**Palletizing robot for bagged goods**

**Who needs it, and why**
- Mills, cement works and feed plants that still stack heavy bags by hand.
- They want a robot arm with its bag gripper, delivered as one machine and bolted to the floor.

**What it must do**
- Payload 180 kg, gripper included. Reach 3,255 mm from the swing axis to the middle of the tool face.
- Swing ±160°, tool turn ±360°. Top speeds: swing 140°/s, arm joints 125 and 130°/s, tool 400°/s.
- 1,500 bags of 50 kg an hour, without pause.
- With the pallet's middle 2.2 m from the swing axis, stack from a 150 mm pallet deck up to 2.2 m.
- Bags stay level all the way. Positions repeat within ±1 mm.
- A held bag must not fall, nor the arm sink, if power or air fails.

**What it must fit**
- Bags 80 to 170 mm thick, taken from a roller conveyor: 50 mm rollers at 80 mm pitch.
- Tool face with twelve M12 threads on a 180 mm circle, for customers' own tools.
- Supply from the control cabinet: 200 V three-phase, 12 kVA. Air at 6 bar.
- Anchored floor area at most 1.1 m square.
- Complete mass at most 2.3 t, for the usual forklift.

**Surroundings**
- Indoors, with abrasive dust from the bags.

**Business**
- 400 a year.
- A middle-priced product: buyers compare price, but a stopped line costs them more.

**Who makes it**
- A heavy machine builder with its own machining and welding shops.
- The shop cannot grind gear teeth, and cannot heat-treat light alloys.

## Design

**1. The loads that size the arm**

Link masses are estimates until the first castings are weighed.

- Elbow, forearm level: payload and wrist give (180 + 50) × 9.81 × 1.55 = 3,500 N·m. Forearm and rod add about 1,000, so 4,500 N·m.
- Shoulder, arm level: 550 kg at 1.2 m and 314 kg at 0.6 m give about 8,300 N·m.
- Pedestal, full reach: about 15 kN·m of overturning. I double it for braking.

**2. Level bags without a wrist-tilt motor**

The tool only has to stay level, so two parallelograms do that. Lower arm and rear link hold the elbow carrier level; forearm and levelling rod hold the wrist level. Four driven axes remain.

The alternative is a driven tilt axis. A motor and reducer like the flange's weigh 24 kg, and at 1.55 m add 365 N·m to the elbow. That takes most of the 400 N·m left there.

Links of 1,200 and 1,550 mm, with 255 mm before the shoulder and 250 mm after the wrist, sum to the 3,255 mm reach.

**3. Height for a 2.2 m stack**

As its jaws open, the gripper's tips hang up to 490 mm under the flange. Standing on the floor, the flange would reach 770 + 1,200 + 1,550 × sin 15° = 2,371 mm. The tips would clear only 1,880 mm, so the last layer is out of reach.

A 1,100 mm pedestal solves this. At 2.2 m out, the top needs the lower arm 9° forward and the forearm 14° down; the pallet deck needs 79° and 70°. Rows 0.4 m nearer or farther need the lower arm from 10° back to 88° forward, and the forearm 9° to 85° down. All lie inside the ranges of −46° to 95° and −15° to 110°.

The pedestal has four legs of 140 × 10 square tube, with an open middle for reaching the harness and reducer screws from below.

**4. A gas spring for the shoulder**

The shoulder reducer is rated at 4,900 N·m, against 8,300 needed. A counterweight at 0.6 m would need 3,400 / (9.81 × 0.6) = 580 kg, and the machine would pass 2.3 t.

A nitrogen spring between turret and rear link pushes with 25 to 38 kN. With the arm at 95° its lever is 165 mm, which gives 6,300 N·m. The worst remainder is near 60°: 7,200 − 3,500 = 3,700 N·m.

**5. Elbow and flange drives**

- Shoulder and elbow each have a 35 N·m motor and a 1:192 cycloidal reducer of the same type. The motor could give 35 × 192 × 0.8 = 5,400 N·m, so the reducer's 4,900 governs.
- At 130°/s the elbow motor turns at 4,150 rpm, under its 4,500 limit.
- The flange has a 13 N·m motor at 1:57: 13 × 57 × 0.8 = 590 N·m.

**6. Waist: cables through the middle**

A motor on the waist axis would push the harness outside, where ±160° of swing needs a large loose loop. I use a hollow reducer with a 70 mm cable tube, and stand the motor at the side.

- A 24-tooth pinion, an idler and a 96-tooth gear give 4:1, and 132.6:1 with the reducer. Rated torque is 35 × 132.6 × 0.8 = 3,700 N·m.
- Teeth are finish-hobbed in tempered 42CrMo4 and not quenched afterwards, as we cannot grind out the distortion. Flank stress is estimated at 680 MPa at peak torque, against 770 endurable.
- Two meshes with 0.12 mm play each give 0.24 / 144 / 33.14 × 3,255 = 0.16 mm at full reach.

**7. Pivots that stay tight**

Each fork pivot has two opposed tapered roller bearings behind lip seals. Their thrust would spread the fork's cheeks. An M20 screw therefore draws both trunnions onto a spacer with 170 kN. The rear link's foot takes larger bearings, because the gas spring also tilts it.

**8. Links and wrist**

- Base, gear case, turret, lower arm, rear link, carrier and forearm are ductile iron sand castings. At 400 a year patterns pay, and cores give hollow sections that welding would build from many plates.
- Wrist housing and levelling rod are A356 aluminium, since they load the elbow. The foundry delivers them as T6.
- The forearm is cranked: its root sits beside the carrier, its tip in the arm's middle plane.

**9. Gripper**

Suction needs a clean, tight bag surface and drops the bag when air fails. I use two combs of ten steel fingers, 25 mm wide at 80 mm pitch. They enter the 30 mm gaps between rollers with 2.5 mm each side.

- A 63 mm cylinder at 6 bar pushes 1,870 N on a 94 mm lever: 176 N·m per jaw. A bag at 1 g sideways asks 50 × 9.81 × 0.25 = 123 N·m, and its weight about 12 more. A full-speed swing at 2.2 m, though, throws it outward at 2.44² × 2.2 = 13.1 m/s², which asks 50 × 13.1 × 0.25 + 12 = 176 N·m: no margin, and the bag could fly off. Before the gripper is released, its jaws need 80 mm cylinders, for 3,020 × 0.094 = 284 N·m. These don't fit in the same places: at 110 mm across the trunnion's shoulders, against 90, each one's pin would meet the other jaw's clevis. Cylinders, cheeks and levers have to be laid out further apart, and the hoses with them.
- The press plate stands 207 to 47 mm above the closed tines, which covers 80 to 170 mm bags.
- Check valves keep the jaws shut without air; valve springs shut them without current.
- Finger shafts run in sealed bearings, against the dust.

**10. Bought parts, cables and hoses**

- Bought: motors with spring-applied brakes and absolute encoders, reducers, bearings, seals, gas spring, cylinders, valves, clamps and connectors.
- The main harness rises through the waist and along the rear link to a bracket behind the carrier. The forearm's harness plugs in there and can be changed alone. Its three electrical sockets each take a different plug.

**Making**

- Castings: sand-cast, milled and drilled; the large iron bearing and reducer seats are ground.
- Trunnions: drop-forged, turned, ground. Pins, gears and spacers: turned from bar.
- Pedestal: sawn tube and cut plate, welded; the top's seats are faced after welding.
- Gripper: cut plate and sawn aluminium bar, drilled in jigs; fingers cut and bent.

**Assembly and service**

1. Weld, machine and anchor the pedestal; bolt on the base with its reducer and cable tube.
2. Add gear case, gears, turret, and the waist motor on its stool.
3. Fit lower arm, shoulder motor, rear link and carrier; shim the pivots.
4. Fit forearm, elbow motor and gas spring, the spring still empty; then wrist and rod. Charge the spring.
5. Lay harnesses in open clamps and close them.
6. Bolt on the gripper, close the covers, fill grease, and set the encoders with 8 mm gauge pins.

**Check against the brief**

- Payload 180 kg: holding takes an estimated 4,500 of 4,900 N·m, before the forearm's wall is thickened; to be confirmed by weighing that casting. Full acceleration is expected only up to about 130 kg; above that the controller slows the moves.
- Reach 3,255 mm: met.
- Swing ±160°: met; the stop lies 0.3° beyond.
- Tool turn ±360°: met by the drive. Beyond about ±300° the gripper's hose and conduit bend tighter than usual: to be tested.
- Speeds: missed for a swing with a bag, as the jaws have no margin at 140°/s and 2.2 m out. The axes themselves stay within the motors' 4,500 rpm limit. The elbow's last 5% needs field weakening by the amplifiers: to be tested under load.
- 1,500 bags an hour: not shown. Each bag gets 2.4 s. Two jaw strokes of 100 mm at 300 mm/s take 0.67 s and two 90° swings at 140°/s take 1.29 s, so 0.44 s remain for lowering the gripper, lifting it clear, and all speeding up and braking. The cycle must be worked out from torques and inertias; if it is too long, conveyor and pallet have to stand at a smaller angle. For full-speed swings the jaws are still too weak; to be tested with the 80 mm cylinders.
- Stack from 150 mm to 2.2 m: met.
- Level bags: met by the parallelograms, whose opposite sides are equal, at 1,200 and 1,550 mm.
- ±1 mm: waist gears take 0.16 mm; the whole arm is to be tested.
- Power or air failure: missed in a full-speed swing, where the jaws have no margin. Brakes, valve springs and check valves are fitted; to be tested with a full bag. The elbow's brake has to hold 4,500 / 192 = 23 N·m, which the motor's maker must still confirm.
- Bag thickness and tool face: met, with 47 to 207 mm under the press plate and twelve M12 threads on a 180 mm circle.
- Conveyor: the fingers fit with only 2.5 mm each side; to be tested on a worn line.
- 12 kVA: to be tested. The motors total 18.5 kW and must not all work at full power together: the controller needs a power limit, which isn't set yet.
- Floor area: met, 960 mm square over the feet.
- Mass: 2,055 kg by estimate; to be weighed.
- Dust: seals fitted; life to be tested.
- Price: not costed.

Weak spot I accept: a full-speed crash into the waist stop destroys a buffer.

One I can't accept: the forearm's cable exit is highly stressed, at an estimated 106 MPa against 150 endurable, a margin of 1.4 where castings whose break drops a load usually get about 2. Before the forearm's pattern is ordered, the wall round the exit must be thickened until the stress is at most 75 MPa, at some cost to the elbow's spare 400 N·m. The harness crosses this wall aslant, so a thicker wall pinches it unless the exit gets longer, and that raises the stress again: wall, exit and the harness's way have to be worked out together. The model doesn't have either pending change yet: it still shows the 63 mm jaw cylinders and the forearm's thinner wall.

design.py (build123d, millimetres) builds the pieces and their assembly, and ends with product, the parts list, where each made piece names the folder of its shop programs. Its other words: bodies: what moves as one, the first standing still; joins: how the copies of a body hold; joints: a tree, each at 0 in the pose drawn; after: joints that move first; loops: pins that close a linkage; couples: gears, screws, belts and cables; springs: their two ends; order: each copy with the way it comes from, and how far; show: about six seconds of the product at work; stands: false if it is held, hung or bolted down; mounted: what a wall, door or bench holds; yearly: how many are made in a year; spec: the ratings, loads, sizes and flows of such a product; drives: what moves each axis; tools: tool points with their payload; unit: two parts of one bought reducer or screw; harnesses: wires and cables with their ends, holds and runs, cut to length. Part 1 of 5:

FILE: design.py
"""Four-axis palletizing robot, 180 kg payload and 3,255 mm reach, on a pedestal, with a bag gripper.

Two parallelograms keep the flange level: lower arm and rear link hold the elbow carrier, forearm and rod hold the wrist.
Base, gear case and turret are built about the waist axis, with Z up from the mounting face.
Each link is built about its first pivot, with X and Y in the arm's plane and Z toward the near (motor) side.
"""
import math
from contextlib import contextmanager
from functools import cache
from typing import NamedTuple

from build123d import *


# ---------------------------------------------------------------- axes
PEDESTAL_H = 1100
SHOULDER = (-255, 750)  # out from the waist axis, up from the mounting face
LOWER_ARM_L, ELBOW_RISE, FOREARM_L = 1200, 260, 1550
WRIST_OUT, FLANGE_DROP = 250, 240
LINK_OFFSET = (465, 235)  # short side of the lower parallelogram
ROD_OFFSET = (-340, 250)  # short side of the upper parallelogram
LINK_SIDE, ROD_SIDE, SPRING_SIDE = 85, -126, 275  # middle planes, from the arm's plane toward the near side
SPRING_FOOT, SPRING_HEAD = (175, 818), (488, -112)  # the gas spring's pins on turret and rear link
LEAN, DROOP = 8, 26
WAIST_RANGE, SHOULDER_RANGE, ELBOW_RANGE, FLANGE_RANGE = (-160, 160), (-46, 95), (-15, 110), (-360, 360)
LINK_FOOT = (SHOULDER[0] + LINK_OFFSET[0], SHOULDER[1] + LINK_OFFSET[1])
ARM_HEAD, LINK_HEAD = (0, -ELBOW_RISE), (LINK_OFFSET[0], LINK_OFFSET[1] - ELBOW_RISE)  # on the carrier

# ---------------------------------------------------------------- shop practice
DRAFT, STOCK, LEAD_IN = 1.5, 3, 1
SLIP, WIDE_SLIP = 0.04, 0.2  # play of a shaft in a bored hole, and of a spigot that centres no gear
SPIGOT_SLIP = 0.03  # play of a motor's or reducer's ground spigot (h7), which keeps the two concentric within 0.03
GROUND_SLIP = 0.01  # play of a ground journal that is drawn out for service (g6)
PRESS, BALL_SEAT = 0.04, 0.02  # interference of a pin or a roller bearing's cup (P7), and of a ball bearing's seat (N7)
DOWEL_FLOAT = 2  # the second dowel of a pair stands in a slot that is so much longer than wide, and points at the first
SHRINK_FIT = 0.08  # interference of a spring pin (H7/u6), which goes in cooled by liquid nitrogen
PORT, PANEL_PITCH = 16.66, 1.5  # ISO 228 G 3/8; the fine thread of panel sockets, EN 60423
PITCH = {3: 0.5, 4: 0.7, 5: 0.8, 6: 1, 8: 1.25, 10: 1.5, 12: 1.75, 16: 2, 20: 2.5, 24: 3, PORT: 1.337}  # ISO 261
CLEARANCE = {3: 3.4, 4: 4.5, 5: 5.5, 6: 6.6, 8: 9, 10: 11, 12: 13.5, 16: 17.5, 20: 22}  # ISO 273
HEAD = {3: 5.5, 4: 7, 5: 8.5, 6: 10, 8: 13, 10: 16, 12: 18, 16: 24, 20: 30}  # ISO 4762
HEX_KEY = {3: 2.5, 4: 3, 5: 4, 6: 5, 8: 6, 10: 8, 12: 10, 16: 14, 20: 17}
DRILL_POINT, HSS_POINT = 140, 118


# ---------------------------------------------------------------- bought drives
class Bolts(NamedTuple):
    m: int
    count: int
    circle: float
    start: float = 0

    @property
    def spots(self):
        return [polar(self.circle / 2, self.start + 360 * k / self.count) for k in range(self.count)]


class Ring(NamedTuple):
    """A bearing or a lip seal."""
    bore: float
    d: float
    width: float


class Pivot(NamedTuple):
    """A tongue with two opposed tapered roller bearings, between the trunnions of a fork."""
    bearing: Ring
    seal: Ring
    shoulder: float  # from the middle to the back of each cup
    rib: float  # the bore between the cups: the bearing's abutment diameter, which clears its cage
    eye_r: float
    spigot: float
    flange: float
    screws: Bolts
    jacks: Bolts  # tapped in the trunnion, to draw it out

    @property
    def screw_spots(self):
        return [s for s in self.screws.spots if all(math.dist(s, jack) > 1 for jack in self.jacks.spots)]


class Servo(NamedTuple):
    square: float
    plate: float
    frame: float  # from the flange face to the end of the stator frame, the brake and the encoder
    brake: float
    encoder: float
    spigot: float
    bolts: Bolts
    shaft: float
    shaft_l: float
    key: tuple  # DIN 6885 A: width, height, length
    end_screw: int
    box_side: int
    box: tuple  # the terminal box: across, out from the frame, along the axis
    socket: float  # across the power socket
    seal: Ring  # runs on the sleeve of the gear that the shaft carries


class Reducer(NamedTuple):
    """Lengths run from the output flange's face into the unit."""
    flange: float
    flange_bolts: Bolts
    flange_l: float
    body: float
    collar: float
    collar_from: float
    collar_to: float
    collar_bolts: Bolts
    body_to: float
    length: float
    seal: Ring


class Clamp(NamedTuple):
    """A split clamp of DIN 3015-1."""
    name: str
    group: int
    bore: float
    width: float
    height: float
    screws: float  # between its two M6
    screw_l: int

    @property
    def spots(self):
        return grid([0], both(self.screws / 2))

    @property
    def grip(self):
        return self.screw_l - 10


class Inlet(NamedTuple):
    """A heavy-duty bulkhead housing of EN 175301-801, and its hood."""
    at: tuple
    flange: tuple
    body: tuple
    cutout: tuple
    screws: tuple
    screw: tuple  # thread and length
    hood: float
    gland: float  # across its flats
    poles: int


class Coupling(NamedTuple):
    """A round panel socket, which goes in from behind and is held by a nut."""
    plug: str
    at: tuple
    body: tuple  # across and long, behind the panel
    thread: int
    nose: tuple  # across, and from the shoulder to the mouth
    nut: tuple  # across its flats, and high


WAIST_MOTOR_ANGLE = -83
BIG_SERVO = Servo(180, 18, 140, 190, 235, 114.3, Bolts(12, 4, 200, 45), 35, 70, (10, 8, 45), 8, 1, (76, 48, 75), 40, Ring(55, 72, 8))
SMALL_SERVO = Servo(130, 12, 140, 185, 230, 110, Bolts(8, 4, 145, 45), 24, 45, (8, 7, 28), 6, -1, (34, 42, 60), 26, Ring(38, 52, 7))
WAIST_REDUCER = Reducer(340, Bolts(16, 12, 270, 15), 70, 420, 485, 80, 130, Bolts(16, 16, 454, WAIST_MOTOR_ANGLE + 360 / 32), 160, 162, Ring(340, 380, 18))
ARM_REDUCER = Reducer(250, Bolts(16, 12, 215), 60, 284, 325, 28, 58, Bolts(12, 16, 305), 100, 137, Ring(250, 275, 12))
WRIST_REDUCER = Reducer(130, Bolts(10, 8, 104), 44, 160, 222, 18, 34, Bolts(8, 12, 204, 15), 70, 92, Ring(130, 150, 10))
SPIGOT_H, RECESS, CASE_START = 4, 6, 14  # a motor's spigot; a reducer flange's recess; where a reducer's case begins
CORD, FACE_RINGS = 3, {WAIST_REDUCER: 140, ARM_REDUCER: 70, WRIST_REDUCER: 60}  # O-rings, and the bores of those between a flange's opening and its bolts
GEAR_GAP, SEAL_FLOOR = 10, 20  # from a motor's flange face to the gear on its shaft, and to its seal's open side, which faces the grease
OUTLET, OUTLET_BORE, OUTLET_Z = (12, 12), 8, 8.5  # a grease outlet's headless plug and drilling; from an arm reducer's flange face to the drilling
GAUGE_PIN, GAUGE_DEPTH = 8, 10  # an axis is mastered with a gauge pin that stands in a reamed hole of each of its two links
FLOOR_T, HUB_GAP, HUB_R = 34, 10, 180  # between motor and reducer; from the flange's face to the hub's rim
SHOULDER_FACE, ELBOW_FACE = 66, 86  # the reducers' flange faces, from the arm's plane

# ---------------------------------------------------------------- pivots
TONGUE, FORK_IN, FORK_OUT, EYE_R = 62, 69, 105, 76  # half widths, and the eyes' radius
PIVOT = Pivot(Ring(65, 100, 23), Ring(80, 100, 10), 26, 91, EYE_R, 90, 146, Bolts(10, 12, 122), Bolts(10, 4, 122))  # ISO 355 32013
# the rear link's foot also bears the gas spring's tilting moment of up to 7,200 N m
FOOT_PIVOT = Pivot(Ring(90, 140, 32), Ring(110, 140, 12), 16, 128, 96, 120, 212, Bolts(10, 16, 184), Bolts(10, 2, 184, 360 / 32))  # ISO 355 32018
# A tie screw draws a fork's two trunnions onto a spacer, so that the rollers' thrust can't spread the cheeks: 27 kN open the foot's pair by 0.003
TIE_SCREW, TIE_NUT, TRUNNION_TIP, SPACER_D, SPACER_SPIGOT = (20, 200), (30, 18), 14, 64, (36, 10)
# The spacers and the rod's shims are picked by length at assembly, to preload the tapered rollers by 0.05; the flanges' shims fill what is then left
SHIM_T, ROD_SHIM = 0.5, Ring(14, 20, 1)
TRUNNION_FLANGE_T, DISH = 12, (76, 56, 32)
PAD_HOLES = Bolts(10, 3, 50)
ROD_BEARING, ROD_SEAL, ROD_EYE_R, ROD_EYE_W, ROD_RIB, ROD_RIB_BORE = Ring(30, 55, 17), Ring(40, 55, 7), 42, 56, 6, 48  # ISO 355 32006
ROD_BOSS = (-96, -58)  # the faces between which a rod pin is held
ROD_PIN_D, ROD_PIN_FLANGE, ROD_PIN_BOLTS = 35, (68, 8), Bolts(6, 6, 54)
ROD_PILOT = (25, 5)  # across and deep: the recess by which a cap, and with it the outer seal's land, is centred on its pin
SPRING_BEARING, SPRING_SEAL = Ring(40, 80, 28), Ring(55, 80, 8)  # BS2-2208, the sealed 22208
SPRING_BOSS, SPRING_STUB, SPRING_ROOT_R = 222, (60, 100), 1  # the face that a spring pin stands out of; its stub, and the radius at its journal's root
SPRING_EYE_R, SPRING_EYE_W, SPRING_EYE_L = 53, 76, 85
BARREL_D, BARREL_L, PISTON_ROD_D, SPRING_STUD = 95, 265, 50, (24, 25)
SPRING_TRAVEL, SPRING_GLAND, SPRING_PISTON = (-197, 3), 30, (75, 20)  # the arm takes 153 of the stroke, and 163 with its buffer crushed

# ---------------------------------------------------------------- pedestal and base
PEDESTAL_W, TUBE, TUBE_WALL, TUBE_R, TOP_T, FOOT_W, FOOT_T = 820, 140, 10, 15, 30, 280, 20
TOP_FACING, TOP_SEAT = 2, (136, 540)  # a lane across each corner of the top is faced after welding, for the base's four pads
TOP_BEVEL = TOP_FACING + 0.5  # round the top's upper edge, so that some is left where the lanes run out
HATCH_D, COVER_W, COVER_T, COVER_SCREWS = 480, 520, 3, 400  # the way from below to the waist reducer's bolts and the harness clamp
BASE_W, BASE_BOLT, BASE_PAD_R, BASE_PAD = 750, (250, 350), 390, (124, 264)
BASE_WASHER, COLLAR_WASHER = Ring(21, 34, 3), Ring(17, 28, 2.5)  # ISO 7092, 300 HV
EYE_BOLTS = Bolts(20, 4, 820, 45)  # threads for DIN 580 eye bolts, from which four slings lead to a hook over the folded arm
WAIST_ZERO, WAIST_DRAIN = -28, (-56, 0)  # the angle at which the waist is mastered; the grease outlet under its reducer
BASE_FOOT_T, BASE_RELIEF, DECK, WAIST_FACE, NECK_TOP = 30, 8, 165, 200, 272
BOX_END, BOX_W, BOX_FLOOR, BOX_TOP = 474, 450, 36, 218
BASE_BODY = [(0, BASE_RELIEF), (366, BASE_RELIEF), (324, 205, 20), (270, 218, 10), (268, NECK_TOP, 3), (0, NECK_TOP)]
BASE_ROOM = [(0, -50), (346, -50), (349, BASE_RELIEF), (316, DECK - 2, 20), (0, DECK - 2)]
PLATE_T, PLATE_SIZE, PLATE_Z = 4, (420, 186), 107
LID_T, LID_SIZE, LID_X = 4, (96, 400), 408
CABLE_TUBE_D, CABLE_TUBE_BORE, CABLE_TUBE_TOP, TUBE_SEAL = 80, 70, 480, Ring(80, 100, 10)
BUFFER, WAIST_BUFFER = (40, 40, 36), (-296, 49, 224)
STRIKER_R, STRIKER_Z, STRIKER_LEAN = (279, 322, 342), 230, 8  # its inner face, the end of its flanks and its back; its underside; the slope of its back
OVERRUN = 0.3  # degrees from the end of a joint's range to its buffer

# ---------------------------------------------------------------- waist gears and turret
MODULE, PINION_TEETH, IDLER_TEETH, CENTRE_TEETH, BACKLASH = 3, 24, 66, 96, 0.06  # each gear is thinned so much: 0.12 in a mesh, 0.16 in all at full reach
GEAR_Z, GEAR_W, WEB_TOP = 386, 30, 362
IDLER_R = MODULE * (CENTRE_TEETH + IDLER_TEETH) / 2
PINION_R = IDLER_R + MODULE * (IDLER_TEETH + PINION_TEETH) / 2
CENTRE_BORE, CENTRE_BOLTS = 110, Bolts(8, 6, 140)
IDLER_BEARING, PINION_BEARING = Ring(25, 52, 15), Ring(55, 80, 13)  # ISO 15 6205 and 61911
IDLER_STUB, IDLER_COLLAR = (30, 30), (38, 16)  # across and long; both meshes push the idler's pin the same way, to and fro with every move
PINION_FLOAT = 2  # the motor alone sets the pinion's height: its journal slides in the foot bearing
SKIRT_Z, SEAM_Z, TABLE_Z, PAD_Z, STOOL_H, STOOL_W = 280, 430, 465, 510, 80, 210
STOOL_BOLTS, PILOT_DS = Bolts(12, 4, 250, 45), (100, 96)
TABLE_BOLT_R, TABLE_BOLT_ANGLES, TABLE_DOWEL_ANGLES, DOWEL = 285, [*range(0, 181, 20), -128, -111, -50], (10, 170), (12, 36)
CUP_RIM, WEB_FAR, WEB_NEAR = 190, SHOULDER_FACE - RECESS, 172
CUP = [(0, WEB_FAR - STOCK), (188, WEB_FAR - STOCK), (186, 100, 40), (170, CUP_RIM, 5), (0, CUP_RIM)]
HUB = [(0, HUB_GAP - STOCK), (HUB_R - 2, HUB_GAP - STOCK), (HUB_R, SHOULDER_FACE), (174, 104, 50), (150, 160, 24), (0, 160)]

# ---------------------------------------------------------------- links: x along, y from and to, z from and to, corner radius
LOWER_ARM_ROWS = [(-128, -55, 70, -50, 40, 22), (-95, -105, 134, -56, 46, 24), (-40, -140, 184, -62, 50, 26), (30, -146, 222, -70, 50, 26),
                  (110, -124, 242, -76, 50, 26), (200, -72, 242, -78, 51, 26), (300, -22, 232, -78, 53, 26), (400, 3, 218, -74, 58, 26),
                  (500, 10, 203, -72, 66, 26), (600, 12, 187, -72, 71, 26), (700, 10, 172, -72, 72, 26), (800, 3, 157, -72, 72, 26),
                  (900, -14, 141, -74, 74, 26), (1000, -32, 126, -82, 82, 24), (1100, -47, 108, -99, 99, 16), (1215, -66, 70, -100, 100, 12)]
REAR_LINK_ROWS = [(-10, -100, 102, -100, 100, 10), (100, -138, 78, -99, 99, 10), (200, -160, 35, -93, 93, 10), (300, -172, 3, -88, 88, 10),
                  (400, -175, -10, -85, 85, 10), (500, -172, -13, -85, 85, 10), (600, -160, -10, -85, 85, 10), (700, -146, -2, -85, 85, 10),
                  (800, -132, 10, -86, 86, 10), (900, -116, 28, -89, 89, 10), (1000, -98, 48, -95, 95, 10), (1100, -82, 64, -100, 100, 10),
                  (1205, -68, 68, -100, 100, 10)]
FOREARM_ROWS = [(-1555, -64, 44, -57, 57, 14), (-1430, -48, 70, -57, 60, 16), (-1270, -22, 103, -46, 96, 18), (-1080, -1, 130, -19, 138, 20),
                (-890, 7, 151, 14, 180, 20), (-700, 7, 168, 51, 221, 20), (-530, 3, 184, 88, 258, 20), (-350, -7, 200, 128, 297, 20),
                (-265, -22, 208, 143, 315, 20), (-175, -63, 213, 155, 328, 20), (-90, -122, 209, 161, 337, 20), (0, -163, 180, 165, 340, 20),
                (65, -166, 120, 165, 339, 20), (108, -148, 36, 168, 336, 20), (130, -118, -48, 176, 328, 20)]
LOWER_ARM_WALL, FOREARM_WALL, LINK_FLANGE, LINK_WEB = 16, 10, 20, 18
ARM_FORK_DEPTH, LINK_FORK_DEPTHS, LINK_POCKETS = 110, (115, 215), ((133, 205), (223, 965))
ARM_BUFFERS, ARM_BUFFER_R, ARM_BUFFER_FACE, ARM_BLOCK_R = (17, 44), 226, 58, (206, 243)
ELBOW_STOP_R, ELBOW_STOP_W, ELBOW_BUFFER_FACE, ELBOW_STRIKER, ELBOW_STRIKER_Z = (192, 236), 44, 106, 60, (112, 146)
FOREARM_WINDOWS = [(-287, 108, 196, 100), (-775, 92, 146, 70)]  # middle, length, height
FOREARM_BOSSES = [(-8, 136), (-57, -86)]
FOREARM_EXIT = (-1080, 64, 130, 56)  # in the far wall; it is short, as the load twists the shank to and fro with every swing
ROD_SECTION, ROD_FLARE, ROD_FLUTE = (50, 40), (35, 800), (32, 12, 58)  # the flare: half its height at the eye, and its radius; a flute: high, deep, and from the eye
POT_R, POT_BORE, POT_TOP, POT_BOTTOM, ADAPTER_T = 122, 186, 35, -170, 10
POT_ROOF, WRIST_TOE = 0, [(-318, 58, -30), (-274, -10, 36)]  # the underside of the roof that the wrist's lever stands on
TOOL_FLANGE_D, TOOL_FLANGE_T, TOOL_BOLTS, TOOL_THREAD, TOOL_PILOT = 205, 32, Bolts(12, 12, 180), 24, 80
WRIST_MOTOR_FACE = 124  # from the wrist reducer's flange face

# ---------------------------------------------------------------- cable clamps and couplings
LARGE_CLAMP, SMALL_CLAMP, CLAMP_L = Clamp("Conduit clamp", 5, 38, 71, 58, 52, 50), Clamp("Cable clamp", 3, 23, 50, 36, 33, 30), 30
TRUNK_CLAMP = LARGE_CLAMP._replace(name="Trunk clamp", bore=33.7)
EARTH_EAR = 22  # a clamp's pad is so much longer where it also takes an earth screw
WAIST_CLAMP_Z, CLAMP_POST = 800, 126  # the trunk's upper clamp, on a post that rises from the turret's pocket
BRACKET_T, BRACKET_W, BRACKET_LEGS, BRACKET_BEND, BRACKET_CORNER = 8, 72, (-16, 76, 62), 10, 4
# The forearm's harness is plugged into a bracket behind the carrier, so that its loops are changed alone; no two of the sockets take the same plug
PANEL_T, PANEL_W, PANEL_BEND, PANEL_FLATS, PANEL_FOOT, PANEL_SCREWS = 4, 80, 5, (26, 76), (-16, -22), 24
COUPLINGS = {"Motor coupling": Coupling("M23 6", (-19, 34), (30, 46), 25, (23, 28), (30, 5)), "Encoder coupling": Coupling("M12 8", (-15, 68), (20, 30), 16, (14, 18), (19, 4)),
             "Tool coupling": Coupling("M12 12", (20, 68), (20, 30), 16, (14, 18), (19, 4))}
AIR_COUPLING = (22, 34)

# ---------------------------------------------------------------- connector plate and battery board
# Power: size 48 B, whose two frames have 12 module places; eight 2-pole 70 A modules, one 4-pole 40 A and one 8-pole 16 A take 10. Signals: size 10 B.
INLETS = {"Power": Inlet((-95, 14), (165, 90, 6), (126, 84, 40), (120, 80), (148, 70), (6, 12), 98, 55, 27),
          "Signal": Inlet((18, 14), (43, 93, 4), (37, 69, 24), (35, 65), (32, 83), (4, 8), 72, 36, 19)}
HOOD_LAP, HOOD_WALL, GLAND_H, SOCKET_DEPTH = 10, 3, 18, 14
AIR_INLET, EARTH_SCREW, BOARD_AT = (-30, -52), (-150, -52), (108, 0)
BOARD_SIZE, BOARD_T, BOARD_SCREWS, STANDOFF_L = 110, 1.6, 100, 12
CELL, CELL_XS, CELL_Y, CELL_Z = (17, 33.5), (-24, 24), 32, 10  # IEC ER17335
HOLDER, HOLDER_FLOOR, HOLDER_PINS, HOLDER_HOLES, CONTACT_T, CONTACT_TAIL = (41.3, 20, 13), 3, 37.8, 17, 0.4, 1.4

# ---------------------------------------------------------------- gripper, about the middle of the flange's face
ADAPTER, NECK_X, NECK_T, NECK_W, NECK_SCREWS = (240, 212, 15), 112, 16, 150, (-55, 0, 55)
DECK_SIZE, DECK_T, DECK_Z = (338, 430), 12, -112
SHAFT_AT, SHAFT_D, SHAFT_BEARING, SHAFT_SHOULDER = (130, -172), 30, Ring(25, 47, 12), 145  # ISO 15 6005-2RS, sealed against the bags' dust and greased for life
BLOCK_T, BLOCK_W, BLOCK_SCREWS = 24, 70, 48
FINGER_ARM_T, FINGER_ARM_X, FINGER_ARM_W, FINGER_LEAN, CROSS_PIN = 20, 181, 24, 20, (8, 50)
BAR, BAR_L, BAR_OUT, BAR_DROPS = 20, 750, 213, (59, 155)
FINGERS, FINGER_PITCH, FINGER_W, FINGER_T, FINGER_LEGS, FINGER_BEND, FINGER_R = 10, 80, 25, 5, (150, 150), 55, 25
JAW_AJAR = 90 - FINGER_BEND - FINGER_LEAN  # the jaws stand so far short of shut; shut, the tines are level and their tips 15 apart
LEVER_L, LEVER_T, LEVER_X, LEVER_SWING, CLEVIS_PIN = 100, 15, -45, 25, 16  # the lever leans outward by its swing when the jaw is shut
CYLINDER_AT, CYLINDER_BORE, CYLINDER_W, CYLINDER_L, CAP_L, STROKE = (-119, -56), 63, 75, 121, 36, 100  # ISO 15552
CYLINDER_FLANGE, CYLINDER_PIN, CYLINDER_PIN_L = (24, 90), 20, 20  # ISO 15552 MT5 trunnion flange on the front cap: thick, and across its shoulders
ROD_WH, ROD_EXTRA, ROD_NUT = 37, 95, (24, 8)  # the standard rod stands out by WH, and is ordered longer; the clevis's lock nut, M16 x 1.5
CLEVIS_W, CLEVIS_CE, CLEVIS_NOSE = 32, 64, 19  # ISO 8140
CYLINDER_ENDS = (-CYLINDER_FLANGE[0] / 2 - CYLINDER_L - STROKE, -CYLINDER_FLANGE[0] / 2)
CHEEK_T, CHEEK_W, CHEEK_SCREWS, CHEEK_BUSH = 12, 56, 36, 24
PRESS_BODY, PRESS_SPAN, PRESS_STROKE = (48, 112), (-100, 98), 160  # about the deck's underside; the plate stands 207 to 47 over the shut tines, for bags 80 to 170 thick
PRESS_PLATE, PRESS_SCREWS, PRESS_BRACKET, PRESS_BRACKET_SCREWS = (480, 126, 6), (30, 96), (20, 100, 90), 46
VALVE_AT, VALVE_SIZE, VALVE_PITCH, VALVE_SCREWS = -146, (40, 150, 58), 36, 130
VALVE_TIE, SWITCH_TIE, TIE_HOLES = (120, -172), (142, 0), 14  # a cable tie goes through each pair of holes
JUNCTION_AT, JUNCTION_D, JUNCTION_T, JUNCTION_SCREWS = (56, -218), 104, 44, (40, 13)


# ================================================================ sketches and bodies
def polar(r, angle, about=(0, 0)):
    return (about[0] + r * math.cos(math.radians(angle)), about[1] + r * math.sin(math.radians(angle)))


def grid(xs, ys):
    return [(x, y) for x in xs for y in ys]


def both(v):
    return (-v, v)


def facing(origin, way, along=None):
    """A plane whose Z is way."""
    return Plane(origin, x_dir=along or ((0, 1, 0) if way[0] else (1, 0, 0)), z_dir=way)


def up(z, at=(0, 0), turn=0):
    return facing((*at, z), (0, 0, 1), (*polar(1, turn), 0))


def down(z, at=(0, 0), turn=0):
    return facing((*at, z), (0, 0, -1), (*polar(1, turn), 0))


def radial(r, angle, z, about=(0, 0)):
    """A plane that looks away from an upright axis."""
    return facing((*polar(r, angle, about), z), (*polar(1, angle), 0), (0, 0, 1))


def back(plane, z=0):
    """The plane at z above plane that looks the other way."""
    return Plane(plane.origin + plane.z_dir * z, x_dir=plane.x_dir, z_dir=-plane.z_dir)


def flipped(spots):
    """The same spots as seen on a plane that looks the other way."""
    return [(x, -y) for x, y in spots]


def belt(wheels):
    """The way anticlockwise round wheels (x, y, r), where a negative r is a hollow: each wheel, where its arc starts, the arc's angle, and the straight after it."""
    if len(wheels) == 1:
        return [(wheels[0], 0, 360, 0)]
    pairs = [(a, b, math.dist(a[:2], b[:2])) for a, b in zip(wheels, wheels[1:] + wheels[:1])]
    ends = [math.degrees(math.atan2(b[1] - a[1], b[0] - a[0]) - math.acos((a[2] - b[2]) / gap)) for a, b, gap in pairs]
    return [(a, start, (end - start) % math.copysign(360, a[2]), math.sqrt(gap ** 2 - (a[2] - b[2]) ** 2)) for (a, b, gap), start, end in zip(pairs, ends[-1:] + ends, ends)]


def corners(*points):
    """The wheels that round an anticlockwise polygon of corners (x, y, r)."""
    wheels = []
    for k, (x, y, r) in enumerate(points):
        here = Vector(x, y)
        a, b = ((Vector(*points[i][:2]) - here).normalized() for i in (k - 1, (k + 1) % len(points)))
        centre = here + (a + b).normalized() * (r / math.sin(math.acos(a.dot(b)) / 2))
        wheels.append((centre.X, centre.Y, math.copysign(r, b.cross(a).Z)))
    return wheels


def oblong(x0, x1, y0, y1, r):
    return corners((x0, y0, r), (x1, y0, r), (x1, y1, r), (x0, y1, r))


def slot(x, y, length, height):
    return [(x + s * (length - height) / 2, y, height / 2) for s in both(1)]


def hollow(a, b, r):
    """The hollow wheel of radius r that blends wheel a into the next wheel b."""
    ra, rb, gap = a[2] + r + 0.5, b[2] + r + 0.5, math.dist(a[:2], b[:2])
    angle = math.atan2(b[1] - a[1], b[0] - a[0]) - math.acos((ra ** 2 + gap ** 2 - rb ** 2) / (2 * ra * gap))
    return (*polar(ra, math.degrees(angle), a), -r)


def waisted(a, b, r):
    """Wheels a and b, joined on both sides by hollows of radius r."""
    return [a, hollow(a, b, r), b, hollow(b, a, r)]


def slab(wheels, z0, z1, parting, edges=(0, 0), draft=DRAFT):
    """A cast plate from z0 to z1 whose outline at parting is a belt round the wheels; it leans in from there, and has rounded edges."""
    flank = [(-abs(z - parting) * math.tan(math.radians(draft)), z) for z in sorted({z0, z1, min(max(parting, z0), z1)})]
    for k, r in zip((0, -1), edges):
        flank[k] += (r,) * bool(r)
    flank = [e for e in half_section([(-999, z0), *flank, (-999, z1)]).edges() if e.center().X > -100]
    faces = []
    for (x, y, r), start, sweep, run in belt(wheels):
        faces += [Face.revolve(e.moved(Pos(r, 0)), abs(sweep), Axis((0, 0, 0), (0, 0, r))).moved(up(0, (x, y), start).location) for e in flank]
        faces += [Face.extrude(e.moved(up(0, polar(r, start + sweep, (x, y)), start + sweep).location), (*polar(run, start + sweep + 90), 0)) for e in flank if run]
    rims = [[e for f in faces for e in f.edges() if abs(e.center().Z - z) < 1e-4] for z in (z0, z1)]
    return Solid(Shell(faces + [Face(Wire(rim)) for rim in rims]))


def half_section(profile):
    """The face on XZ inside points (r, z), or (r, z, corner radius)."""
    face = Face(Wire.make_polygon([(p[0], 0, p[1]) for p in profile]))
    for r, z, radius in (p for p in profile if len(p) == 3):
        face = face.fillet_2d(radius, [face.vertices().sort_by_distance((r, 0, z))[0]])
    return face


def spun(profile, on=Plane.XY):
    return Solid.revolve(half_section(profile), 360, Axis.Z).moved(on.location)


def steps(bore, z, *lands):
    """The profile of a round piece that starts at z and has lands (diameter, to z)."""
    profile = [(bore / 2, z)]
    for d, end in lands:
        profile += [(d / 2, z), (d / 2, end)]
        z = end
    return profile + [(bore / 2, z)]


def peg(d, z0, z1, at=(0, 0), on=Plane.XY):
    return Solid.make_cylinder(d / 2, z1 - z0, up(z0, at)).moved(on.location)


def brick(xs, ys, zs):
    return Solid.make_box(xs[1] - xs[0], ys[1] - ys[0], zs[1] - zs[0], up(zs[0], (xs[0], ys[0])))


def row_at(rows, x):
    """The row at x, on curves that pass through the given rows and never overshoot them."""
    rates = [[(v - u) / (b[0] - a[0]) for u, v in zip(a, b)] for a, b in zip(rows, rows[1:])]
    slopes = [rates[0], *([2 * p * q / (p + q) if p * q > 0 else 0 for p, q in zip(a, b)] for a, b in zip(rates, rates[1:])), rates[-1]]
    k = max(i for i in range(len(rows) - 1) if i == 0 or rows[i][0] <= x)
    h = rows[k + 1][0] - rows[k][0]
    t = (x - rows[k][0]) / h
    return [(1 + 2 * t) * (1 - t) ** 2 * a + t * (1 - t) ** 2 * h * p + t * t * (3 - 2 * t) * b + t * t * (t - 1) * h * q
            for a, b, p, q in zip(rows[k], rows[k + 1], slopes[k], slopes[k + 1])]


def inside(rows, wall, x0, x1):
    """The rows of the room that leaves a wall, from x0 to x1."""
    room = []
    for x in (x0, *(r[0] for r in rows if x0 + 30 < r[0] < x1 - 30), x1):
        here, ahead = row_at(rows, x), row_at(rows, x + 1)
        room.append((x, *(here[i] + wall * math.hypot(1, ahead[i] - here[i]) * (1 if i % 2 else -1) for i in range(1, 5)), max(here[5] - wall, 10)))
    return room


def beam(rows, parting=None):
    """A smooth body along X through rounded sections, whose flanks lean in from the parting, or from the middle of their height."""
    sections = []
    for x, y0, y1, z0, z1, r in rows:
        mid, lean = (z0 + z1) / 2 if parting is None else parting, (z1 - z0) / 2 * math.tan(math.radians(DRAFT + 1))
        points = [(y0, mid), (y0 + lean, z0), (y1 - lean, z0), (y1, mid), (y1 - lean, z1), (y0 + lean, z1)]
        face = Face(Wire.make_polygon([(x, y, z) for y, z in points]))
        sections.append(face.fillet_2d(r, [v for v in face.vertices() if abs(v.Z - mid) > 1]).outer_wire())
    return Solid.make_loft(sections)


def blend(body, r):
    """Joins a body to the casting that is being built, with a fillet along the seam."""
    add(body)
    fillet(edges(Select.NEW), r)


# ================================================================ machined features
class Cut(NamedTuple):
    """A machined feature at spots of a plane whose Z points out of the metal."""
    kind: str
    on: Plane
    d: float
    depth: float
    spots: list = [(0, 0)]
    free: float = 0  # the diameter that is open already, over the whole depth
    floor: float = 0  # the diameter at which a seat's floor begins
    thread: float = 0  # length of a thread
    fit: bool = False
    in_line: bool = False  # finished in one holding with the others on its axis; in iron they are ground, as most are too wide for the boring head
    point: float = DRILL_POINT


def face(on, d, free=0, stock=STOCK):
    """The top of a round boss, or a rectangle d = (along X, along Y), taken down to the plane."""
    return Cut("face", on, d, stock, free=free)


def seat(on, d, depth, free=0, floor=None, fit=False, spots=((0, 0),), in_line=False):
    """A round pocket; one that fits has a lead-in."""
    return Cut("seat", on, d, depth, list(spots), free, free if floor is None else floor, fit=fit, in_line=in_line)


def drilled(on, d, depth, spots=((0, 0),)):
    return Cut("drill", on, d, depth, list(spots))


def sunk(on, d, depth, spots=((0, 0),)):
    """A counterbore or spot face."""
    return Cut("sink", on, d, depth, list(spots))


def reamed(on, d, depth, spots=((0, 0),)):
    return Cut("ream", on, d, depth, list(spots))


def dowel_slot(on, d, depth):
    """A milled slot along the plane's X, whose flanks hold a dowel."""
    return Cut("slot", on, d + SLIP, depth, fit=True)


def slot_outline(cut):
    return slot(0, 0, cut.d + DOWEL_FLOAT, cut.d)


def tapped(on, m, thread, spots=((0, 0),), depth=None):
    return Cut("tap", on, m, depth or thread + 3 * PITCH[m], list(spots), thread=thread)


def pilot(cut):
    """Diameter and full depth of the drill that opens a hole."""
    if cut.kind == "tap":
        return round(cut.d - PITCH[cut.d], 1), cut.depth
    return (cut.d - 0.3, cut.depth + 0.5) if cut.kind == "ream" else (cut.d, cut.depth)


def point_length(d, angle=DRILL_POINT):
    return d / 2 / math.tan(math.radians(angle / 2))


def by_hss(cut):
    """The same hole from a long HSS drill."""
    return cut._replace(point=HSS_POINT)


def swarf(cut):
    """What one feature takes away, about its own origin."""
    if cut.kind == "face":
        return brick(both(cut.d[0] / 2), both(cut.d[1] / 2), (0, cut.depth + 1)) if isinstance(cut.d, tuple) else peg(cut.d, 0, cut.depth + 1)
    r = cut.d / 2
    if cut.kind == "slot":
        mouth = slab(slot_outline(cut._replace(d=cut.d + 4 * LEAD_IN)), -LEAD_IN, LEAD_IN, LEAD_IN, draft=45)
        return Solid.extrude(outline_face(slot_outline(cut)), (0, 0, -cut.depth)).fuse(mouth)
    if cut.kind in ("seat", "sink"):
        mouth = [(r, -LEAD_IN), (r + LEAD_IN + 0.5, 0.5)] if cut.fit else [(r, 0.5)]
        return spun([(0, -cut.depth), (r, -cut.depth), *mouth, (0, 0.5)])
    d, depth = pilot(cut)
    wide = {"tap": cut.thread, "ream": cut.depth}.get(cut.kind)
    return spun([(0, -depth - point_length(d, cut.point)), (d / 2, -depth), *([(d / 2, -wide), (r, -wide)] if wide else []), (r, 0.5), (0, 0.5)])


def machine(cuts):
    """Takes the features out of the piece that is being built."""
    add([swarf(c).moved(c.on.location * Pos(*s)) for c in cuts for s in c.spots], mode=Mode.SUBTRACT)


def sides(at, middle=0):
    """The two outward planes of a pivot."""
    return up(middle, at), down(middle, at)


def tongue_cuts(at, middle=0, pivot=PIVOT):
    cup, core = pivot.bearing.d, pivot.rib - 9
    return [c for on in sides(at, middle) for c in (
        face(on.offset(TONGUE), 2 * pivot.eye_r, cup - 10),
        seat(on.offset(TONGUE), cup - PRESS, TONGUE - pivot.shoulder, cup - 10, core, fit=True, in_line=True),
        seat(on.offset(pivot.shoulder), pivot.rib, pivot.shoulder + 0.5, core))]


def tongue_core(at, middle=0, pivot=PIVOT):
    rib, cup, shoulder = pivot.rib / 2 - STOCK, pivot.bearing.d / 2 - STOCK, pivot.shoulder + STOCK
    half = [(rib - 0.5, 0), (rib + 0.5, shoulder), (cup - 1, shoulder), (cup, TONGUE + STOCK + 2), (cup - 2, TONGUE + 40), (0, TONGUE + 40)]
    return spun([(r, -z) for r, z in half[:0:-1]] + half, up(middle, at))


def fork_cuts(at, pivot=PIVOT):
    return [c for on in sides(at) for c in (
        face(on.offset(FORK_OUT), pivot.flange + 12, pivot.spigot - 10),
        seat(on.offset(FORK_OUT), pivot.spigot, FORK_OUT - FORK_IN + 4, pivot.spigot - 10, fit=True, in_line=True),
        tapped(on.offset(FORK_OUT), pivot.screws.m, 26, pivot.screw_spots))]


def fork_core(x, x0, x1, reach, pivot=PIVOT):
    """The gap between two cheeks from x0 to x1, and their bores at x."""
    gap = slab(oblong(x0, x1, -FORK_IN - 2, FORK_IN + 2, 26), -reach, reach, 0, draft=1).moved(Plane.XZ.location)
    return gap.fuse(slab([(x, 0, pivot.spigot / 2 - 1)], -FORK_OUT - 35, FORK_OUT + 35, 0))


def floor_cuts(on):
    """The wall between a large motor and its reducer, whose two seats are finished in one holding; on is the reducer's flange face."""
    motor, r, s = back(on, -FLOOR_T), ARM_REDUCER, BIG_SERVO
    return [face(on.offset(RECESS), 380, 240), seat(on.offset(RECESS), r.flange, RECESS, 240, 56, fit=True, in_line=True),
            seat(motor.offset(STOCK), r.flange, STOCK, 56), seat(motor, s.spigot, SPIGOT_H + 1, 56, fit=True, in_line=True),
            seat(motor.offset(-SPIGOT_H - 1), s.seal.d, SEAL_FLOOR - SPIGOT_H - 1, 56, fit=True), sunk(motor, 26, 17, r.flange_bolts.spots),
            drilled(motor, CLEARANCE[16], FLOOR_T + 1, r.flange_bolts.spots), tapped(motor, s.bolts.m, 21, s.bolts.spots)]


def outlet_cuts(on, length):
    """The way by which old grease leaves a reducer, at the end away from the inlet; a long one is stepped."""
    mouth = min(length, 56)
    return [by_hss(tapped(on, OUTLET[0], OUTLET[1] + 3, depth=mouth)), *[drilled(on.offset(-mouth), OUTLET_BORE, length - mouth)] * (length > mouth)]


def grease_cuts(on):
    """The way through a tongue's rim to the room between its two bearings."""
    return outlet_cuts(on, 34)


def gauge_hole(on, depth=GAUGE_DEPTH):
    return by_hss(reamed(on, GAUGE_PIN, depth))


def floor_core(on, depth):
    """The motor's cup, the way for its shaft and the reducer's recess, as cast."""
    floor = -FLOOR_T - STOCK
    return spun([(0, -depth - 40), (156, -depth - 40), (158, -depth - 2), (152, floor, 12), (31, floor), (30, STOCK), (121, STOCK), (122, 12), (120, 45), (0, 45)], on)


def hub_cuts(on):
    """The seat of a reducer's case in a link; on is the reducer's flange face."""
    r = ARM_REDUCER
    return [face(back(on, HUB_GAP), 2 * HUB_R + 4, 316), seat(back(on, HUB_GAP), r.collar + 4, r.collar_to - HUB_GAP, 316, 274),
            seat(back(on, r.collar_to), r.body, r.body_to + 3 - r.collar_to, 272, 260, fit=True, in_line=True), tapped(back(on, r.collar_to), 12, 24, r.collar_bolts.spots)]


def hub_core(on):
    r = ARM_REDUCER
    return spun([(0, -40), (160, -40), (162, 4), (160, r.collar_to - STOCK), (139, r.collar_to - STOCK), (137, r.body_to), (132, r.body_to),
                 (130, r.length + 7, 6), (0, r.length + 7)], on)


def clamp_pad(on, clamp, height, ear=0):
    """A cast pad for a cable clamp; the cable runs along the plane's X."""
    return slab(oblong(-CLAMP_L / 2 - 2, CLAMP_L / 2 + 2, -clamp.width / 2 - 1.5, clamp.width / 2 + 1.5 + ear, 8), -height, STOCK, -height).moved(on.location)


def earth_seat(on, clamp):
    return Plane(on.location * Pos(0, (clamp.width + EARTH_EAR) / 2))


def clamp_cuts(on, clamp, ear=0):
    return [face(Plane(on.location * Pos(0, ear / 2)), (CLAMP_L + 6, clamp.width + 5 + ear)), tapped(on, 6, 13, clamp.spots), *[tapped(earth_seat(on, clamp), 6, 13)] * bool(ear)]


def trefoil(on, height):
    """A three-hole pad for the user's brackets."""
    return slab([(*s, 15) for s in PAD_HOLES.spots], -height, STOCK, -height, draft=6).moved(on.location)


def trefoil_cuts(on):
    return [face(on, 82), tapped(on, PAD_HOLES.m, 12, PAD_HOLES.spots)]


def rod_boss_cuts(recess):
    far, near = down(ROD_BOSS[0], ROD_OFFSET), up(ROD_BOSS[1], ROD_OFFSET)
    top = seat(near.offset(recess), 76, recess, 64, 26) if recess else face(near, 92)
    return [face(far, 106), top, seat(far, ROD_PIN_D, ROD_BOSS[1] - ROD_BOSS[0] + STOCK + 1, 24, fit=True), tapped(near, 6, 15, ROD_PIN_BOLTS.spots)]


def spring_boss(on, height):
    return spun([(0, -height), (44 + height / 10, -height), (44, STOCK), (0, STOCK)], on)


def spring_boss_root(on):
    """The boss goes on into the pocket behind it, round the whole of the pin's stub."""
    floor = -SPRING_STUB[1]
    return spun([(0, floor - 40), (22, floor - 40, 6), (46, floor - 10, 20), (49, -60), (0, -60)], on)


def spring_boss_hole(on):
    """The pin's seat as cast."""
    r, floor = SPRING_STUB[0] / 2 - STOCK, STOCK - SPRING_STUB[1]
    return spun([(0, floor), (r - 2.5, floor, 4), (r, STOCK + 1), (0, STOCK + 1)], on)


def spring_boss_cuts(on):
    d, depth = SPRING_STUB
    return [face(on, 96, d - 12), seat(on, d, depth, d - 12, 0, fit=True), tapped(on.offset(-depth), 12, 26)]


# ================================================================ base
BASE_BOLTS = grid(*map(both, BASE_BOLT)) + grid(*map(both, BASE_BOLT[::-1]))
BOX_FACE, LID_FACE = facing((BOX_END, 0, PLATE_Z), (1, 0, 0)), up(BOX_TOP, (LID_X, 0))
PLATE_SCREWS, LID_SCREWS = grid((-196, 0, 196), both(84)), grid(both(36), both(186))
WAIST_BUFFERS = [up(WAIST_BUFFER[2], (WAIST_BUFFER[0], y)) for y in both(WAIST_BUFFER[1])]
BOX_FLANK = face(BOX_FACE, (BOX_W + 4, 198), stock=2 * STOCK)
BASE_CLAMP, BASE_EARTH = down(100, (225, 0)), up(BOX_FLOOR, (420, -156))
SITE_EARTH, BASE_TAG = up(190, (-262, -168)), facing((58, 0.5 - BASE_W / 2, 26), (0, -1, 0))  # a notch for the site's earth strap; two threads for a tag
WAIST_OUTLET, ZERO_BOSS, WAIST_GAUGE_Z = down(DECK - 2, WAIST_DRAIN), (250, 25), 248
BASE_CUTS = [
    *(face(down(0, polar(BASE_PAD_R, a), a), BASE_PAD) for a in range(45, 360, 90)), drilled(down(0), CLEARANCE[20], BASE_FOOT_T + 3, BASE_BOLTS),
    sunk(down(DECK - 2), 30, 2, WAIST_REDUCER.flange_bolts.spots), *clamp_cuts(BASE_CLAMP, TRUNK_CLAMP),
    sunk(up(BASE_FOOT_T + 2), 42, 2, BASE_BOLTS[:-2] + EYE_BOLTS.spots), tapped(up(BASE_FOOT_T), EYE_BOLTS.m, BASE_FOOT_T + 5, EYE_BOLTS.spots),
    sunk(up(BASE_FOOT_T + 2), 36, 2, BASE_BOLTS[-2:]),  # smaller beside the box
    seat(up(WAIST_FACE + RECESS), WAIST_REDUCER.flange, RECESS, 68, fit=True, in_line=True),
    seat(up(WAIST_FACE), CABLE_TUBE_D + 12, 5, 68), seat(up(WAIST_FACE - 5), CABLE_TUBE_D, WAIST_FACE - DECK, 68, fit=True),
    drilled(up(WAIST_FACE), CLEARANCE[16], WAIST_FACE - DECK + 1, WAIST_REDUCER.flange_bolts.spots),
    face(LID_FACE, (LID_SIZE[0] + 20, LID_SIZE[1] + 20)), tapped(LID_FACE, 6, 15, LID_SCREWS), *(tapped(on, 8, 18) for on in WAIST_BUFFERS),
    *outlet_cuts(WAIST_OUTLET, WAIST_FACE - DECK + 3), gauge_hole(radial(sum(ZERO_BOSS) - 1.5, WAIST_ZERO, WAIST_GAUGE_Z)),
    sunk(SITE_EARTH.offset(24), 40, 24), tapped(SITE_EARTH, 8, 15), tapped(BASE_TAG, 5, 8, grid(both(13), [0])),
    tapped(BASE_EARTH, 6, 14), BOX_FLANK, tapped(BOX_FACE, 6, 15, PLATE_SCREWS)]


@cache
def base_skin():
    near, far = BASE_BOLT
    edge = BASE_W / 2 - far
    with BuildPart() as skin:
        revolve(half_section(BASE_BODY), Axis.Z)
        blend(slab(oblong(-160, 160, -BASE_W / 2, BASE_W / 2, 32), BASE_RELIEF, 182, BASE_RELIEF, (0, 12)), 14)
        blend(slab(oblong(100, BOX_END - 40, -205, 205, 34), BASE_RELIEF, 200, BASE_RELIEF, (0, 12)), 12)
        blend(slab(oblong(350, BOX_END + 5.5, -BOX_W / 2, BOX_W / 2, 20), BASE_RELIEF, 206, BASE_RELIEF, (0, 5), draft=1.1), 6)
        blend(slab(oblong(LID_X - 50, LID_X + 50, -204, 204, 10), 200, BOX_TOP + STOCK, 200), 3)
        blend(slab([(x, y, edge - 3) for x, y in sorted(BASE_BOLTS, key=lambda s: math.atan2(s[1], s[0]))], BASE_RELIEF, BASE_FOOT_T - 1, BASE_RELIEF, (0, 3)), 3)
        with PolarLocations(0, 4):
            add(slab([(far, 205, edge), (far, near, edge), (near, far, edge), (205, far, edge), (215, 215, 40)], -STOCK, BASE_FOOT_T + 2, BASE_RELIEF, (0, 2)))
        # waist stop with a ledge for each buffer, and the boss for the gauge pin
        block = WAIST_BUFFER[1] - BUFFER[1] / 2
        blend(slab(oblong(-320, -250, *both(block + BUFFER[1] + 4), 8), 120, WAIST_BUFFER[2], 120, (0, 2), draft=1), 5)
        blend(slab(oblong(-316, -250, *both(block), 8), 200, NECK_TOP - 4, 200, (0, 4)), 2)
        blend(slab([(*polar(ZERO_BOSS[0], WAIST_ZERO), ZERO_BOSS[1])], 190, NECK_TOP - 4, 190, (0, 4)), 8)
    return skin.part


@cache
def base_cores():
    with BuildPart() as room:
        revolve(half_section(BASE_ROOM), Axis.Z)
        add(slab(oblong(-144, 144, -359, 359, 20), -48, DECK - 4, BASE_RELIEF, (0, 6)))
        add(slab(oblong(200, BOX_END + 70, -182, 182, 24), 36, 180, BASE_RELIEF, (8, 8)))
        add(slab(oblong(LID_X - 36, LID_X + 36, -168, 168, 14), 170, BOX_TOP + 35, 170))
        add(spun([(0, 150), (36, 150), (35, WAIST_FACE + RECESS), (250, WAIST_FACE + RECESS, 8), (253, NECK_TOP + 2), (251, NECK_TOP + 40), (0, NECK_TOP + 40)]))
        with PolarLocations(0, 4, 45):  # ribs under the deck
            add(slab(oblong(165, 380, -10, 10, 8), 105, DECK + 5, DECK + 5, (5, 0)), mode=Mode.SUBTRACT)
        add(clamp_pad(BASE_CLAMP, TRUNK_CLAMP, 85), mode=Mode.SUBTRACT)
    return [room.part]


def make_base():
    with BuildPart() as base:
        add(base_skin())
        add(base_cores(), mode=Mode.SUBTRACT)
        machine(BASE_CUTS)
    return base.part


# ================================================================ gear case and turret
IDLER_AT, PINION_AT = polar(IDLER_R, WAIST_MOTOR_ANGLE), polar(PINION_R, WAIST_MOTOR_ANGLE)
TABLE_BOLTS, TABLE_DOWELS = ([polar(TABLE_BOLT_R, a) for a in angles] for angles in (TABLE_BOLT_ANGLES, TABLE_DOWEL_ANGLES))
PAD = oblong(*(c + s * STOOL_W / 2 for c in PINION_AT for s in both(1)), 18)
TABLE_RIM, TABLE_EAR, USER_EAR, RIM_T = (0, 0, 307), (-268, -116, 72), (-335, 140), 27
TABLE = [TABLE_RIM, hollow(TABLE_RIM, TABLE_EAR, 150), TABLE_EAR, hollow(TABLE_EAR, TABLE_RIM, 150), TABLE_RIM,
         (-136, -356, -60), PAD[0], PAD[1], (212, -305, -60)]
GREASE_PORTS, LOBE_BOLTS = [(-150, 170), (150, 170)], [corner[:2] for corner in PAD[:2]]

def seam_cuts(look, free):
    """The faces on which gear case and turret meet: the ring, the motor's lobe and the ear."""
    return [face(look(SEAM_Z), 2 * TABLE_RIM[2] + 6, free), face(look(SEAM_Z, (PINION_AT[0], -355)), (400, 260)), face(look(SEAM_Z, (-285, -123), 23), (120, 240))]


GEAR_CASE_CUTS = [
    *seam_cuts(up, 524), tapped(up(SEAM_Z), 16, 30, TABLE_BOLTS), reamed(up(SEAM_Z), DOWEL[0], DOWEL[1] / 2, TABLE_DOWELS),
    drilled(up(SEAM_Z), CLEARANCE[12], RIM_T + 1, LOBE_BOLTS), gauge_hole(radial(STRIKER_R[2] + 4, 0, WAIST_GAUGE_Z), STRIKER_R[2] + 6 - STRIKER_R[0]),
    sunk(up(WEB_TOP + 2), COLLAR_WASHER.d + 2, 2, WAIST_REDUCER.collar_bolts.spots), drilled(up(WEB_TOP), CLEARANCE[16], 36, WAIST_REDUCER.collar_bolts.spots),
    seat(up(WEB_TOP + 2, IDLER_AT), IDLER_COLLAR[0] + 2, 2), seat(up(WEB_TOP, IDLER_AT), IDLER_STUB[0], IDLER_STUB[1] + 8, fit=True),
    seat(up(WEB_TOP + 2, PINION_AT), PINION_BEARING.d - BALL_SEAT, PINION_BEARING.width + 2, fit=True), seat(up(WEB_TOP - PINION_BEARING.width, PINION_AT), 72, 4),
    seat(down(WAIST_FACE + WAIST_REDUCER.collar_to - STOCK), WAIST_REDUCER.collar + 9, STOCK, 408),
    seat(down(WAIST_FACE + WAIST_REDUCER.collar_to), WAIST_REDUCER.body, 36, 408, fit=True, in_line=True)]


def striker():
    """The waist stop's rib, whose flanks meet the buffers with their whole face. It bears 500 kN, the mean force of a crash at full load, speed and reach."""
    inner, outer, rear = STRIKER_R
    short, rims = math.radians(180 - WAIST_RANGE[1] - OVERRUN), []
    narrow, wide = ((r * math.sin(short) - WAIST_BUFFER[1] - BUFFER[1] / 2) / math.cos(short) for r in (inner, outer))
    for high in (0, SEAM_Z + STOCK - STRIKER_Z):
        draft, lean = (high * math.tan(math.radians(a)) for a in (DRAFT, STRIKER_LEAN))
        half = [(rear + lean, wide + draft, 8), (outer, wide + draft, 20), (inner - draft, narrow + 0.7 * draft, 3)]
        rims.append(outline_face(corners(*half, *((x, -y, r) for x, y, r in half[::-1]))).outer_wire().moved(Pos(0, 0, STRIKER_Z + high)))
    return Solid.make_loft(rims, ruled=True)


@cache
def gear_case_skin():
    with BuildPart() as skin:
        revolve(half_section([(0, SKIRT_Z), (284, SKIRT_Z, 5), (302, 380, 200), (304, 412), (0, 412)]), Axis.Z)
        add(slab(TABLE, SEAM_Z - RIM_T, SEAM_Z + STOCK, SEAM_Z + STOCK))
        blend(slab([(*polar(150, WAIST_MOTOR_ANGLE), 140), (*PINION_AT, 98)], 348, 410, 410, (14, 0)), 6)
        blend(slab([(*polar(200, WAIST_MOTOR_ANGLE), 80), (*PINION_AT, 58)], 305, 355, 355, (22, 0)), 6)
        blend(striker(), 2)
    return skin.part


@cache
def gear_case_cores():
    web = WAIST_FACE + WAIST_REDUCER.collar_to - STOCK
    with BuildPart() as room:
        revolve(half_section([(0, 240), (264, 240), (266, SKIRT_Z - 2), (263, web, 10), (206, web), (207, WEB_TOP + 2), (264, WEB_TOP + 2, 10),
                              (267, SEAM_Z + STOCK), (265, 475), (0, 475)]), Axis.Z)
        add(slab([(*IDLER_AT, 111), (*PINION_AT, 70)], WEB_TOP + 2, 473, SEAM_Z + STOCK, (8, 0)))
    return [room.part]


def make_gear_case():
    with BuildPart() as case:
        add(gear_case_skin())
        add(gear_case_cores(), mode=Mode.SUBTRACT)
        machine(GEAR_CASE_CUTS)
    return case.part


def upright(on):
    """A plane of the arm's frame, in the turret's."""
    return Plane(Plane.XZ.location * on.location)


SHOULDER_ON, SPRING_FOOT_ON = down(SHOULDER_FACE, SHOULDER), up(SPRING_BOSS, SPRING_FOOT)
TURRET_CLAMPS = [(down(TRUNK_CLAMP.height / 2, (0, WAIST_CLAMP_Z), 90), TRUNK_CLAMP), (down(WEB_FAR - 8, (266, 822)), SMALL_CLAMP),
                 (up(WEB_NEAR + 8, (190, 640), 180), SMALL_CLAMP)]
FOOT_GREASE = radial(FOOT_PIVOT.eye_r - 1, 15, LINK_SIDE, LINK_FOOT)
WEB = corners((-312, 440, 12), (240, 440, 12), (300, 640, 200), (296, 850, 40), (120, 850, 60), (-130, 880, 60), (-360, 720, 60), (-318, 560, 120))
HORN = [(*LINK_FOOT, FOOT_PIVOT.eye_r - 10), (-72, 1095, -215), (-190, 800, 70), (220, 780, 72)]
TABLE_HOLES, TABLE_SPOTS = drilled(down(SEAM_Z), CLEARANCE[16], TABLE_Z - SEAM_Z + 1, flipped(TABLE_BOLTS)), sunk(up(TABLE_Z), 27, 2, TABLE_BOLTS)
OUTLET_ANGLE, CUP_R = 75, CUP[1][0] - 1
SHOULDER_OUTLETS = [radial(CUP_R, OUTLET_ANGLE, SHOULDER_FACE + OUTLET_Z, SHOULDER), up(SHOULDER_FACE + FLOOR_T + STOCK, polar(133, OUTLET_ANGLE, SHOULDER))]
BLOCK_ANGLE, SHOULDER_GAUGE_Z = sum(ARM_BUFFERS) / 2, 76  # the shoulder is mastered with the lower arm upright
TURRET_CUTS = [
    *seam_cuts(down, 86), face(down(SEAM_Z, (-310, 128), 155), (112, 100)), TABLE_HOLES, TABLE_SPOTS,
    reamed(down(SEAM_Z, TABLE_DOWELS[0]), DOWEL[0], DOWEL[1] / 2 + 2), dowel_slot(down(SEAM_Z, TABLE_DOWELS[1]), DOWEL[0], DOWEL[1] / 2 + 2),
    seat(down(SEAM_Z), TUBE_SEAL.d, TUBE_SEAL.width + 2, 86, fit=True),
    tapped(down(SEAM_Z), 12, TABLE_Z - SEAM_Z + 4, flipped(GREASE_PORTS)), tapped(down(SEAM_Z), 12, 22, flipped(LOBE_BOLTS)),
    tapped(down(SEAM_Z), 20, 27, flipped([USER_EAR])),
    face(up(PAD_Z, PINION_AT), (STOOL_W + 4, STOOL_W + 4)), seat(up(PAD_Z, PINION_AT), PILOT_DS[0], SPIGOT_H + 4, 86, fit=True),
    tapped(up(PAD_Z, PINION_AT), STOOL_BOLTS.m, 24, STOOL_BOLTS.spots),
    *(c._replace(on=upright(c.on)) for c in (*floor_cuts(SHOULDER_ON), *tongue_cuts(LINK_FOOT, LINK_SIDE, FOOT_PIVOT), *spring_boss_cuts(SPRING_FOOT_ON),
                                              *outlet_cuts(SHOULDER_OUTLETS[0], CUP_R - 28), *outlet_cuts(SHOULDER_OUTLETS[1], FLOOR_T + STOCK - OUTLET_Z),
                                              gauge_hole(radial(CUP_R, 90 + BLOCK_ANGLE, SHOULDER_GAUGE_Z, SHOULDER)), tapped(up(WEB_NEAR, (12, 815)), 8, 14),
                                              *grease_cuts(FOOT_GREASE), *(c for pad in TURRET_CLAMPS for c in clamp_cuts(*pad))))]


@cache
def turret_skin():
    with BuildPart() as web:  # in the arm's frame
        add(slab(TABLE, SEAM_Z - STOCK, TABLE_Z, SEAM_Z - STOCK, (0, 4)).moved(Plane.XZ.location.inverse()))
        blend(slab(WEB, WEB_FAR + 2, WEB_NEAR, WEB_FAR + 2, (4, 6)), 6)
        blend(slab(HORN, WEB_FAR + 4, LINK_SIDE + TONGUE - 4, WEB_FAR + 4, (6, 12)), 12)
        blend(spun(CUP, up(0, SHOULDER, -90)), 12)
        blend(slab([(*LINK_FOOT, FOOT_PIVOT.eye_r - 1)], LINK_SIDE - TONGUE - STOCK, LINK_SIDE + TONGUE + STOCK, 90), 4)
        blend(spring_boss(SPRING_FOOT_ON, 92), 6)
        for side, lean, buffer in zip(both(1), SHOULDER_RANGE, ARM_BUFFERS):  # lugs that the buffers meet with their whole face
            lug = [(x, side * (BUFFER[1] / 2 + y), r) for x, y, r in ((140, 0, 12), (244, 0, 12), (244, 32, 14), (140, 48, 12))]
            blend(slab(corners(*lug[::side]), WEB_FAR + 5, 135, 80, (4, 10)).moved(up(0, SHOULDER, 90 + lean + side * OVERRUN + buffer).location), 2)
        for pad, height in zip(TURRET_CLAMPS, (CLAMP_POST, 45, 45)):
            blend(clamp_pad(*pad, height), 2)
        add(spring_boss_hole(SPRING_FOOT_ON), mode=Mode.SUBTRACT)
    with BuildPart() as skin:
        add(web.part.moved(Plane.XZ.location))
        blend(slab([(x, y, r - 2) for x, y, r in PAD], TABLE_Z - 10, PAD_Z + STOCK, TABLE_Z - 10), 10)
        blend(slab([(-270, 110, 45), (*USER_EAR, 26)], SEAM_Z - STOCK, 452, SEAM_Z - STOCK, (0, 4)), 3)  # ear for the user's cable post
    return skin.part


@cache
def turret_cores():
    pockets = [corners((-285, 485, 16), (-14, 485, 16), (-14, 700, 16), (-66, 700, 16), (-150, 565, 120), (-285, 548, 16)),
               corners((14, 485, 16), (222, 485, 16), (270, 640, 100), (270, 700, 16), (14, 700, 16))]
    with BuildPart() as upper:
        add(slab(corners((-60, 740, 14), (246, 740, 14), (246, 826, 14), (175, 858, 30), (110, 826, 30), (-60, 840, 14)), 40, WEB_NEAR - 24, 40, (0, 10)))
        add(slab(corners((-20, 780, 14), (240, 780, 14), (240, 876, 14), (120, 900, 14), (60, 882, 80), (-20, 852, 14)), 40, 118, 40, (0, 10)))
        add([clamp_pad(*TURRET_CLAMPS[0], CLAMP_POST), spring_boss_root(SPRING_FOOT_ON)], mode=Mode.SUBTRACT)
    web = [floor_core(SHOULDER_ON, CUP_RIM - SHOULDER_FACE), tongue_core(LINK_FOOT, LINK_SIDE, FOOT_PIVOT), upper.part, *(slab(p, 40, WEB_NEAR - 24, 40, (0, 10)) for p in pockets)]
    return [*(c.moved(Plane.XZ.location) for c in web), *(slab([(*at, 46)], 390, top + 35, SEAM_Z - STOCK) for at, top in (((0, 0), TABLE_Z), (PINION_AT, PAD_Z)))]


def make_turret():
    with BuildPart() as turret:
        add(turret_skin())
        add(turret_cores(), mode=Mode.SUBTRACT)
        machine(TURRET_CUTS)
    return turret.part


# ================================================================ lower arm
ARM_HUB_ON = down(SHOULDER_FACE)
ARM_PAD = up(82, (808, 58))
ARM_BUFFER_ONS = [up(ARM_BUFFER_FACE, polar(ARM_BUFFER_R, a), a) for a in ARM_BUFFERS]
ARM_PLUGS = down(SHOULDER_FACE - HUB[-1][1] + 2), grid(both(95), [0])
